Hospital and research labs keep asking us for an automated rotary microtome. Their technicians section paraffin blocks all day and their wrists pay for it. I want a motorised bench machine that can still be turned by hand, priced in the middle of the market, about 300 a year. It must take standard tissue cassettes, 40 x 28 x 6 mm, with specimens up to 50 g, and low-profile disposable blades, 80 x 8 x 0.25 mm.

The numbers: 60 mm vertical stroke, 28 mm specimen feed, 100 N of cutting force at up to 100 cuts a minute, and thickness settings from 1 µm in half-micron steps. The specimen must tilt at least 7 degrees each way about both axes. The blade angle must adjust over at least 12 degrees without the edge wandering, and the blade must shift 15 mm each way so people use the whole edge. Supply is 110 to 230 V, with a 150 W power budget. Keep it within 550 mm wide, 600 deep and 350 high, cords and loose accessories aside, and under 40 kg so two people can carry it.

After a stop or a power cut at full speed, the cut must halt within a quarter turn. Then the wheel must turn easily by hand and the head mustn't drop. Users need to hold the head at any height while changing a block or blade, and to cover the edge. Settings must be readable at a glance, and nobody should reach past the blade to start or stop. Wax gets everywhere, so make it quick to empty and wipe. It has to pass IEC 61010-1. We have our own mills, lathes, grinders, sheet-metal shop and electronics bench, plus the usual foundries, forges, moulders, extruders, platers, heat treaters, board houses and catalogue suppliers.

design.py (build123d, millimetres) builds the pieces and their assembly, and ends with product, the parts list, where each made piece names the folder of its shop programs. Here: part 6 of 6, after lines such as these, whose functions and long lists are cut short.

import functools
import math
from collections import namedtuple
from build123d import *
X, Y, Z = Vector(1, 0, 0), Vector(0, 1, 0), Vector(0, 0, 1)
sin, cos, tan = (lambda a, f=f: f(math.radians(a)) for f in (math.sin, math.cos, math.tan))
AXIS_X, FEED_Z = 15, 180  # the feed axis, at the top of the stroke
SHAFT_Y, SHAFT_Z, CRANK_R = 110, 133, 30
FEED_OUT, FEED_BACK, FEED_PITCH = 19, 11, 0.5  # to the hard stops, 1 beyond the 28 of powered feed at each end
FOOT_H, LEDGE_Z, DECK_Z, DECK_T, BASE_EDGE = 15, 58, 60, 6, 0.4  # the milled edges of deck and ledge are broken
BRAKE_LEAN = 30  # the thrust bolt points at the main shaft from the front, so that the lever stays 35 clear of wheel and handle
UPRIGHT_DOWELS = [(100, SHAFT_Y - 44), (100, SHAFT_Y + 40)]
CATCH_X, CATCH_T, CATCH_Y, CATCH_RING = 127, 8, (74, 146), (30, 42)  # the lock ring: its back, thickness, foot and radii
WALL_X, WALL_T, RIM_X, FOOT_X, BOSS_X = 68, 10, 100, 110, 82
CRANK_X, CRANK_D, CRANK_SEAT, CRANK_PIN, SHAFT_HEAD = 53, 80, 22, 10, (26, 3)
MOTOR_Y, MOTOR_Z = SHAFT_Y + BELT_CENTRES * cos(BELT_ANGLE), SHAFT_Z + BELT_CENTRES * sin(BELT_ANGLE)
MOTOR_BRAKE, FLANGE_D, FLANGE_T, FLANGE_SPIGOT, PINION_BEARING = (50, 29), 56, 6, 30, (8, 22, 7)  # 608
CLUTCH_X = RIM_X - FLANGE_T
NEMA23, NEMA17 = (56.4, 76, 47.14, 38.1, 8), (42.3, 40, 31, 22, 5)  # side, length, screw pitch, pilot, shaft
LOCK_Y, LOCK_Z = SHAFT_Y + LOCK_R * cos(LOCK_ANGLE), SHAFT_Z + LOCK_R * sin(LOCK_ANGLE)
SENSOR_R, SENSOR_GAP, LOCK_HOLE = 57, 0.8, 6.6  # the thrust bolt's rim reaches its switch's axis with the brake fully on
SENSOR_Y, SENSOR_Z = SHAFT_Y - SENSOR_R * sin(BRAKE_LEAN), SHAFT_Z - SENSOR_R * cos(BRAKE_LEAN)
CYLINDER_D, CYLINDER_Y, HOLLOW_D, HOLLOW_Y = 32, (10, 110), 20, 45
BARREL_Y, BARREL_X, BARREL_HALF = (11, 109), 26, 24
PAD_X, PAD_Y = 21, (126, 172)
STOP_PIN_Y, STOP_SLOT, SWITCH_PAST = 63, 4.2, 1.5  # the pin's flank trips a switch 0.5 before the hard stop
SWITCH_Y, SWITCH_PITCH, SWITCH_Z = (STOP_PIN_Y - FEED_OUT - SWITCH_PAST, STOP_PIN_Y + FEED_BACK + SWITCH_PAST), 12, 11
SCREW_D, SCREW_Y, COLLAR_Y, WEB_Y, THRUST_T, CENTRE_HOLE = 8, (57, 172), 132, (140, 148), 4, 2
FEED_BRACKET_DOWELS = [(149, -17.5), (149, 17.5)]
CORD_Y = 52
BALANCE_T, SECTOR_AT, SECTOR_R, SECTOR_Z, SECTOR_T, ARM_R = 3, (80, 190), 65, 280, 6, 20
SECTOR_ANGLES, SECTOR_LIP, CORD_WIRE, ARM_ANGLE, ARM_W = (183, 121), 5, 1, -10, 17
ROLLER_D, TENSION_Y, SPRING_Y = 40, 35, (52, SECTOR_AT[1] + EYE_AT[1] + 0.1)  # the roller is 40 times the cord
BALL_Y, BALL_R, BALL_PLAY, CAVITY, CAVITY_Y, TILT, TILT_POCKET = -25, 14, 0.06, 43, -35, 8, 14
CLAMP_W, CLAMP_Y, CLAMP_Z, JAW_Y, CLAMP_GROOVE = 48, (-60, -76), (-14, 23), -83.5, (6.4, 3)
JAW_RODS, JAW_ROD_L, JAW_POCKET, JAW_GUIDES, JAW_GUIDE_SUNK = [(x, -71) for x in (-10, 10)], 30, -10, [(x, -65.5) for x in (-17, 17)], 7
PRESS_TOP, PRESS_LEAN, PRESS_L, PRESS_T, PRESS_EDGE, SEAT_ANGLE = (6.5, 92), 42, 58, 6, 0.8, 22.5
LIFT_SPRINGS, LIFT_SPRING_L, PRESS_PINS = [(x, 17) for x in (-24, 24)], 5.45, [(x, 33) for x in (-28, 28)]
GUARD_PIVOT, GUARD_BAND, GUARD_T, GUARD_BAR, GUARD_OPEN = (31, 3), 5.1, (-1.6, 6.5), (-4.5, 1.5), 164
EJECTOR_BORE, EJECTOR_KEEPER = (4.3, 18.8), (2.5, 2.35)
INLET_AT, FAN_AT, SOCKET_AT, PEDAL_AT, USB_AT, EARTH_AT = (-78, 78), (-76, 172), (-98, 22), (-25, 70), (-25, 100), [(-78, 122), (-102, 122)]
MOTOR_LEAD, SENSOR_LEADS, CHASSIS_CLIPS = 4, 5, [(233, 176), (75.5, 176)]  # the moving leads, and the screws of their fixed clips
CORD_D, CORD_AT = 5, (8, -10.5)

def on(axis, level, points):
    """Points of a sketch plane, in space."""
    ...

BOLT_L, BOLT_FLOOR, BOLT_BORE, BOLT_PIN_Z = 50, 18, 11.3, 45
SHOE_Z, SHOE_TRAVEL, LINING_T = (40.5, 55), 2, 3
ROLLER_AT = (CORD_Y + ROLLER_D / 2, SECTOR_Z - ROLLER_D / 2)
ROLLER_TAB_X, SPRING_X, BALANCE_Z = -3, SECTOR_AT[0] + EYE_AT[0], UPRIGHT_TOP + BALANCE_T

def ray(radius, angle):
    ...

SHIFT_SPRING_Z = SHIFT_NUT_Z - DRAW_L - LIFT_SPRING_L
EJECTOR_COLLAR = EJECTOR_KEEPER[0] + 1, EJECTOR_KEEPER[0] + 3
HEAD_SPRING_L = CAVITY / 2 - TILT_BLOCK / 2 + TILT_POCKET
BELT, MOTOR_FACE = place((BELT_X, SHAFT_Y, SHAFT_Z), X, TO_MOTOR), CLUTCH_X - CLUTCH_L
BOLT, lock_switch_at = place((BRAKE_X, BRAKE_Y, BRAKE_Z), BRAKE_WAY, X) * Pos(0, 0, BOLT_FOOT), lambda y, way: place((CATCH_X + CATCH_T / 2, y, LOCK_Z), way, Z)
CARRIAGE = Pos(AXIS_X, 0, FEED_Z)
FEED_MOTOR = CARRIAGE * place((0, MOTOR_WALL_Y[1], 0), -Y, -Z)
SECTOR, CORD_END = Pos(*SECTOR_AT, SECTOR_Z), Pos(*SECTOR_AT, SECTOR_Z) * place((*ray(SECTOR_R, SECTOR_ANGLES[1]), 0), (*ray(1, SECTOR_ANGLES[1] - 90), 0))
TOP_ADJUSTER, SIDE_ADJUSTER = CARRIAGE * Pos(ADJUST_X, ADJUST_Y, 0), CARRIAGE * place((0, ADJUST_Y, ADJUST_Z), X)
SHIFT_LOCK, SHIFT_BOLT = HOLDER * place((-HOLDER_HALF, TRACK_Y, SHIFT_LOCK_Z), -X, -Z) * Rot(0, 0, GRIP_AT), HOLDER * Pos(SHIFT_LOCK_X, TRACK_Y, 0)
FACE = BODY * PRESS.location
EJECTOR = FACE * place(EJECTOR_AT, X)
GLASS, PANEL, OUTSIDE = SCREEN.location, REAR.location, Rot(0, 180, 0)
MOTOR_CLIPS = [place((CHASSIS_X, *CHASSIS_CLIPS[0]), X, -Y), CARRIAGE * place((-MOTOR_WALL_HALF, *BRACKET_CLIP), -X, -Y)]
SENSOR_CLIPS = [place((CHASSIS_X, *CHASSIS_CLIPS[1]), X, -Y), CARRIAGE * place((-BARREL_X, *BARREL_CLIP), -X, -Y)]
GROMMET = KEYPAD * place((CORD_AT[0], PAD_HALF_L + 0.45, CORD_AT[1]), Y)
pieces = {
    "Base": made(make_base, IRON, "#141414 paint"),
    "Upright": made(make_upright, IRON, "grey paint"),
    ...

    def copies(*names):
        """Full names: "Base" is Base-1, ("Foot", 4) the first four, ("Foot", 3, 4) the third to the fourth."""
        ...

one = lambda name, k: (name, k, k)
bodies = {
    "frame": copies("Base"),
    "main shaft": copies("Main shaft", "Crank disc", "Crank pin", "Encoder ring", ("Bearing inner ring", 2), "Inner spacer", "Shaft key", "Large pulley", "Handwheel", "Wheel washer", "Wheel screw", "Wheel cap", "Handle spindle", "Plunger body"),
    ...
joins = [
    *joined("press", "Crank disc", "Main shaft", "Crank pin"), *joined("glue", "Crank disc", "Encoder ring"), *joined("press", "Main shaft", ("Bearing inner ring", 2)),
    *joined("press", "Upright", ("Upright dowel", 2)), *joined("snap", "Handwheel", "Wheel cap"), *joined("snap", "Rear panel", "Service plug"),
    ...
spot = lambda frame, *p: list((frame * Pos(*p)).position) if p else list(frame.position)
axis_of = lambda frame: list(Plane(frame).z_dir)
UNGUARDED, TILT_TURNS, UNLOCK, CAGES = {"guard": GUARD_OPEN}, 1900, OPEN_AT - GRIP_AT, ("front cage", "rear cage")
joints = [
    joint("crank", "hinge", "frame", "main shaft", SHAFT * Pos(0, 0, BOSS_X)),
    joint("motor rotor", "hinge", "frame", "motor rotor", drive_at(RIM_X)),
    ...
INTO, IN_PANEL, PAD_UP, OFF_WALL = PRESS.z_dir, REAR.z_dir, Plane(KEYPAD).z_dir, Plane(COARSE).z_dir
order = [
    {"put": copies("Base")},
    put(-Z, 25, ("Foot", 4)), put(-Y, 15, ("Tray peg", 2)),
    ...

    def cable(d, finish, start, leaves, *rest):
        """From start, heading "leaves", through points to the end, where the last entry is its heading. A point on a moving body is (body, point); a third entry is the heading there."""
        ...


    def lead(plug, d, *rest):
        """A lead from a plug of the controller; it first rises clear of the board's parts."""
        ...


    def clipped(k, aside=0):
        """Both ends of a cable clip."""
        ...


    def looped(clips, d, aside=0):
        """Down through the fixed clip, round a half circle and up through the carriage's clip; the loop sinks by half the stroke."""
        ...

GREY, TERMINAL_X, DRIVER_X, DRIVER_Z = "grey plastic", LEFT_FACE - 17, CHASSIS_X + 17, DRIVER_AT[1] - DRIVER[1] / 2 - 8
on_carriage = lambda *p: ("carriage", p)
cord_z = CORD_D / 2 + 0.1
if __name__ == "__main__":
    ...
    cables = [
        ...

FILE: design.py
        lead("Clutch", 3, (-98, 232, 210), (-80, 253, 194), (-30, 256, 192), (20, 258, 203), (52, 258, 208), (68, 252, 211), (CLUTCH_X - 23, MOTOR_Y + 5, MOTOR_Z - NEMA23[0] / 2 - 3), -Y),
        lead("Motor brake", 3, (-101, 141, 262), (-110, 200, 226), (-102, 240, 200), (-80, 257, 189), (-55, 259, 187), (-42, 243, 195), (MOTOR_FACE - NEMA23[1] - MOTOR_BRAKE[1] / 2, MOTOR_Y, MOTOR_Z - MOTOR_BRAKE[0] / 2), Z),
        lead("Brake", 2.5, (-102, 226, 194), (-114, 234, 140), (-104, 244, 84), (-76, 254, 68), *clipped(0, -1.3), (95, 216, 66), (117, 180, 68), (118, 135, 68), (118, 102, 72), (118.5, SENSOR_Y + 2.5 * cos(BRAKE_LEAN), SENSOR_Z - 2.5 * sin(BRAKE_LEAN)), -Plane(BOLT).y_dir),
        lead("Lock", 2.5, (-102, 151, 186), (-112, 205, 168), (-118, 234, 135), (-107, 247, 84), (-76, 257, 68), *clipped(0, 1.3), (98, 220, 66), (126, 204, 84), (131, 188, 124), spot(lock_switch_at(LOCK_Y + 21 + SENSOR_GAP, Y)), -Y),
        lead("Feed motor", MOTOR_LEAD, (-100, 184, 184), (-98, 228, 180), (-78, 250, 197), (-60, 248, 204), (-58, 231, 199), *looped(MOTOR_CLIPS, MOTOR_LEAD), on_carriage(-14, 193, 205), on_carriage(-24, 208, 201), on_carriage(-29, 224, 186),
             on_carriage(*spot(FEED_MOTOR, 0, -NEMA17[0] / 2 - 6, 6.5 - NEMA17[1])), X),
        *[lead(plug, SENSOR_LEADS / 2, (-106, 100, 200 + s), (-98, 57 + s, 214), (-70, 47 + s, 212), (-59, 59 + s, 200), *looped(SENSOR_CLIPS, SENSOR_LEADS, s), on_carriage(-17, 24, 206 - s), on_carriage(-27, y - 7, 199),
               on_carriage(AXIS_X - BARREL_X - 6, y, FEED_Z + SWITCH_Z - 2), X) for plug, y, s in zip(("Front limit", "Rear limit"), SWITCH_Y, (1.25, -1.25))],
        cable(4.5, "black rubber", (DRIVER_X, 135, DRIVER_Z), -Z, (-41, 139, 174), (-28, 152, 174), (-23, 157, 192), (-22, 162, 226), (-21, 178, 242), (MOTOR_FACE - NEMA23[1] + 6.5, MOTOR_Y - NEMA23[0] / 2 - 6, MOTOR_Z), Y),
        cable(CORD_WIRE, "steel", on_carriage(AXIS_X, CORD_Y, FEED_Z + BARREL_HALF + 8), Z,
              *[("frame", (AXIS_X, ROLLER_AT[0] - ROLLER_D / 2 * cos(a), ROLLER_AT[1] + ROLLER_D / 2 * sin(a)), [0, sin(a), cos(a)]) for a in (0, 30, 60, 90)], (AXIS_X, SECTOR_AT[1] - 2, SECTOR_Z),
              *[("sector", spot(SECTOR, *ray(SECTOR_R + 0.1, a), 0)) for a in range(177, SECTOR_ANGLES[1] - 1, -8)], ("sector", spot(CORD_END, 0, 0, 6)), axis_of(CORD_END)),
        cable(CORD_D, "black rubber", spot(GROMMET, 0, 0, -4), axis_of(GROMMET), spot(GROMMET, 0, 0, 10), (-236, 20, 5), (-221, 64, cord_z), (-218, 105, cord_z), (-230, 170, 7), (-214, 207, 23), (-181, 258, 36), (-147, 315, 48), (-114, 344, 70),
              (-98, 326, 82), spot(PANEL, *SOCKET_AT, -28), IN_PANEL),
    ]

    # ---- Tolerances: the dowels' places, the chain from the barrel over the bracket's pad to the feed screw's bush, and the lock ring's lean
    def held(datums, dowels, d, *features):
        return {"general": "ISO 2768-mK", "datums": datums, "features": [*[{"at": list(at), "d": d, "position": 0.03} for at in dowels], *features]}

    on_pad, in_barrel = [PAD_X, sum(PAD_Y) / 2, 0], [0, STOP_PIN_Y, -CYLINDER_D / 2]
    tolerances = {
        "Base": held([[WALL_X, SHAFT_Y, DECK_Z]], on(Z, DECK_Z - 5, UPRIGHT_DOWELS), 6.03),
        "Upright": held([[RIM_X, SHAFT_Y, DECK_Z]], on(Z, DECK_Z + 5, UPRIGHT_DOWELS), 5.99),
        "Carriage": held([on_pad], on(X, PAD_X + 3, FEED_BRACKET_DOWELS), 4.03, {"at": in_barrel, "size": "H5", "position": 0.02, "ra": 0.2}),
        "Feed cylinder": held([[CYLINDER_D / 2, 0, STOP_PIN_Y]], [], 0, {"at": [CYLINDER_D / 2, 0, STOP_PIN_Y], "size": "h5", "ra": 0.2}),
        "Feed bracket": held([on_pad], on(X, PAD_X - 3, FEED_BRACKET_DOWELS), 3.98, {"at": [0, sum(WEB_Y) / 2, 0], "d": 11.98, "position": 0.02}),
        "Lock ring": held([[0, DECK_Z - SHAFT_Z, CATCH_T / 2]], [], 0, {"at": [0, sum(CATCH_RING) / 2, CATCH_T], "place": 0.1}),
        "together": [["Carriage", "Feed bracket"]],  # with the cylinder run right back, the screw centres the bracket; then the dowels' holes are reamed through both
    }

    product = {
        "name": "automated rotary microtome",
        "yearly": 300,
        "pieces": pieces,
        "bodies": bodies,
        "joins": joins,
        "joints": joints,
        "stops": [  # a lock's lever stops where its cam has drawn the clamp tight
            {"joint": joint, "at": 0, "between": copies(*pair)} for joint, pair in
            (("holder lock", ("Holder eccentric", "T-piece")), ("shift lock", ("Shift eccentric", one("Drawbolt", 2))), ("blade lock", ("Blade eccentric", "Drawbolt")))
        ],
        "loops": [{"between": ["link block", "main shaft"], "at": [CRANK_X - 5, SHAFT_Y, SHAFT_Z + CRANK_R], "axis": [1, 0, 0]}],
        "couples": [
            {"follows": "motor rotor", "drive": "crank", "between": copies("Small pulley", "Large pulley"), "belt": "Belt-1"},
            {"follows": "feed screw", "drive": "feed", "ratio": 360 / FEED_PITCH, "between": copies("Feed screw", "Feed nut")},
            {"follows": "feed screw", "drive": "feed", "ratio": 360 / FEED_PITCH, "between": copies("Feed screw", "Counter nut")},
            {"follows": "balancer", "drive": "stroke", "ratio": -math.degrees(1 / SECTOR_R), "cable": True},
        ],

        "followers": [
            *[{"joint": cage, "between": copies(one("Roller cage", k), one("Cage stop", k + 6), one("Cage stop", k + 2)), "pushed": True} for k, cage in enumerate(CAGES, 1)],
            {"joint": "thrust bolt", "between": copies("Thrust bolt", "Brake eccentric"), "toward": -1},
            {"joint": "brake shoe", "between": copies("Brake lining", "Handwheel"), "toward": 1},
            {"joint": "ball fork", "between": copies("Ball fork", "Head lever stud"), "toward": -1},
            {"joint": "cradle bolt", "between": copies("Cradle bolt", "Cradle pin"), "toward": -1},
            {"joint": "head tilt", "between": copies("Tilt block", "Tilt adjuster"), "toward": -1},
            {"joint": "head swivel", "between": copies("Tilt block", one("Tilt adjuster", 2)), "toward": 1},
            {"joint": "jaw", "between": copies("Jaw rod", "Clamp lever"), "toward": -1},
            {"joint": "T-piece", "between": copies("T-piece screw", "Holder eccentric"), "toward": -1},
            {"joint": "shift bolt", "between": copies(one("Drawbolt", 2), "Shift eccentric"), "toward": 1},
            {"joint": "pressure plate", "between": copies("Drawbolt", "Blade eccentric"), "toward": 1},
        ],
        "springs": [
            {"copy": "Balancer spring-1", "from": ["frame", [SPRING_X, SPRING_Y[0], SECTOR_Z]], "to": ["spring eye", [SPRING_X, SPRING_Y[1], SECTOR_Z]]},
            {"copy": "Brake spring-1", "from": ["thrust bolt", spot(BOLT, 0, 0, BOLT_FLOOR)], "to": ["brake shoe", spot(BOLT, 0, 0, SHOE_Z[0])]},
            {"copy": "Ejector spring-1", "from": ["guard", spot(EJECTOR, 0, 0, EJECTOR_BORE[1])], "to": ["ejector", spot(EJECTOR, 0, 0, EJECTOR_COLLAR[1])]},
            *[{"copy": f"Tilt spring-{k + 1}", "from": ["feed cylinder", spot(at, 0, 0, -CAVITY / 2)], "to": ["ball", spot(at, 0, 0, HEAD_SPRING_L - CAVITY / 2)]} for k, at in enumerate((TOP_ADJUSTER, SIDE_ADJUSTER))],
            *[{"copy": f"Jaw spring-{k + 1}", "from": ["clamp", spot(CARRIAGE, x, y, JAW_POCKET)], "to": ["jaw", spot(CARRIAGE, x, y, CLAMP_Z[0] + JAW_ROD_L)]} for k, (x, y) in enumerate(JAW_RODS)],
            *[{"copy": f"Lift spring-{k + 1}", "from": ["blade body", spot(FACE, x, y, PRESS_T + LIFT_SPRING_L)], "to": ["pressure plate", spot(FACE, x, y, PRESS_T)]} for k, (x, y) in enumerate(LIFT_SPRINGS)],
            {"copy": "Lift spring-3", "from": ["segment", spot(SHIFT_BOLT, 0, 0, SHIFT_SPRING_Z)], "to": ["shift bolt", spot(SHIFT_BOLT, 0, 0, SHIFT_SPRING_Z + LIFT_SPRING_L)]},
        ],
        "tolerances": tolerances,
        "cables": cables,
        "order": order,
        "beside": copies("Keypad shell"),
        "drives": [
            {"joint": "crank", "by": copies("Cutting motor", "Cutting motor shaft"), "rated": 3.6, "peak": 6, "speed": 600},
            {"joint": "feed", "by": copies("Feed motor", "Feed motor shaft"), "rated": 300, "peak": 500, "speed": 2},
        ],
        "tools": [{"on": "Clamp body-1", "at": spot(CARRIAGE, 0, JAW_Y, 0), "payload_kg": 0.05}],
        "show": [
            {"move": {"guard": GUARD_OPEN, "feed": -FEED_BACK + 2, "coarse wheel": -180}, "seconds": 1},
            {"move": {"feed": 6, "coarse wheel": 360}, "seconds": 1.2},
            {"move": {"crank": 1080, "feed": 7}, "seconds": 3.8, "steady": True},
        ],
        "spec": {
            "size": [None, None, 307],
            "grams": 32000,
            "volts": 230,
            "watts": 150,
            "work": [{"drive": "crank", "by": "motor", "out": "stroke", "travel": 2 * CRANK_R, "newtons": 100, "rated": 3600}],
            "loads": [{"on": "Clamp body-1", "newtons": 100, "way": [0, 0, 1]}, {"on": "Blade body-1", "newtons": 100, "way": [0, 0, -1]}],
            "mates": [["Feed bracket-1", "NEMA 17"], ["Motor plate-1", f"holes {NEMA23[2]}"]],
        },
    }
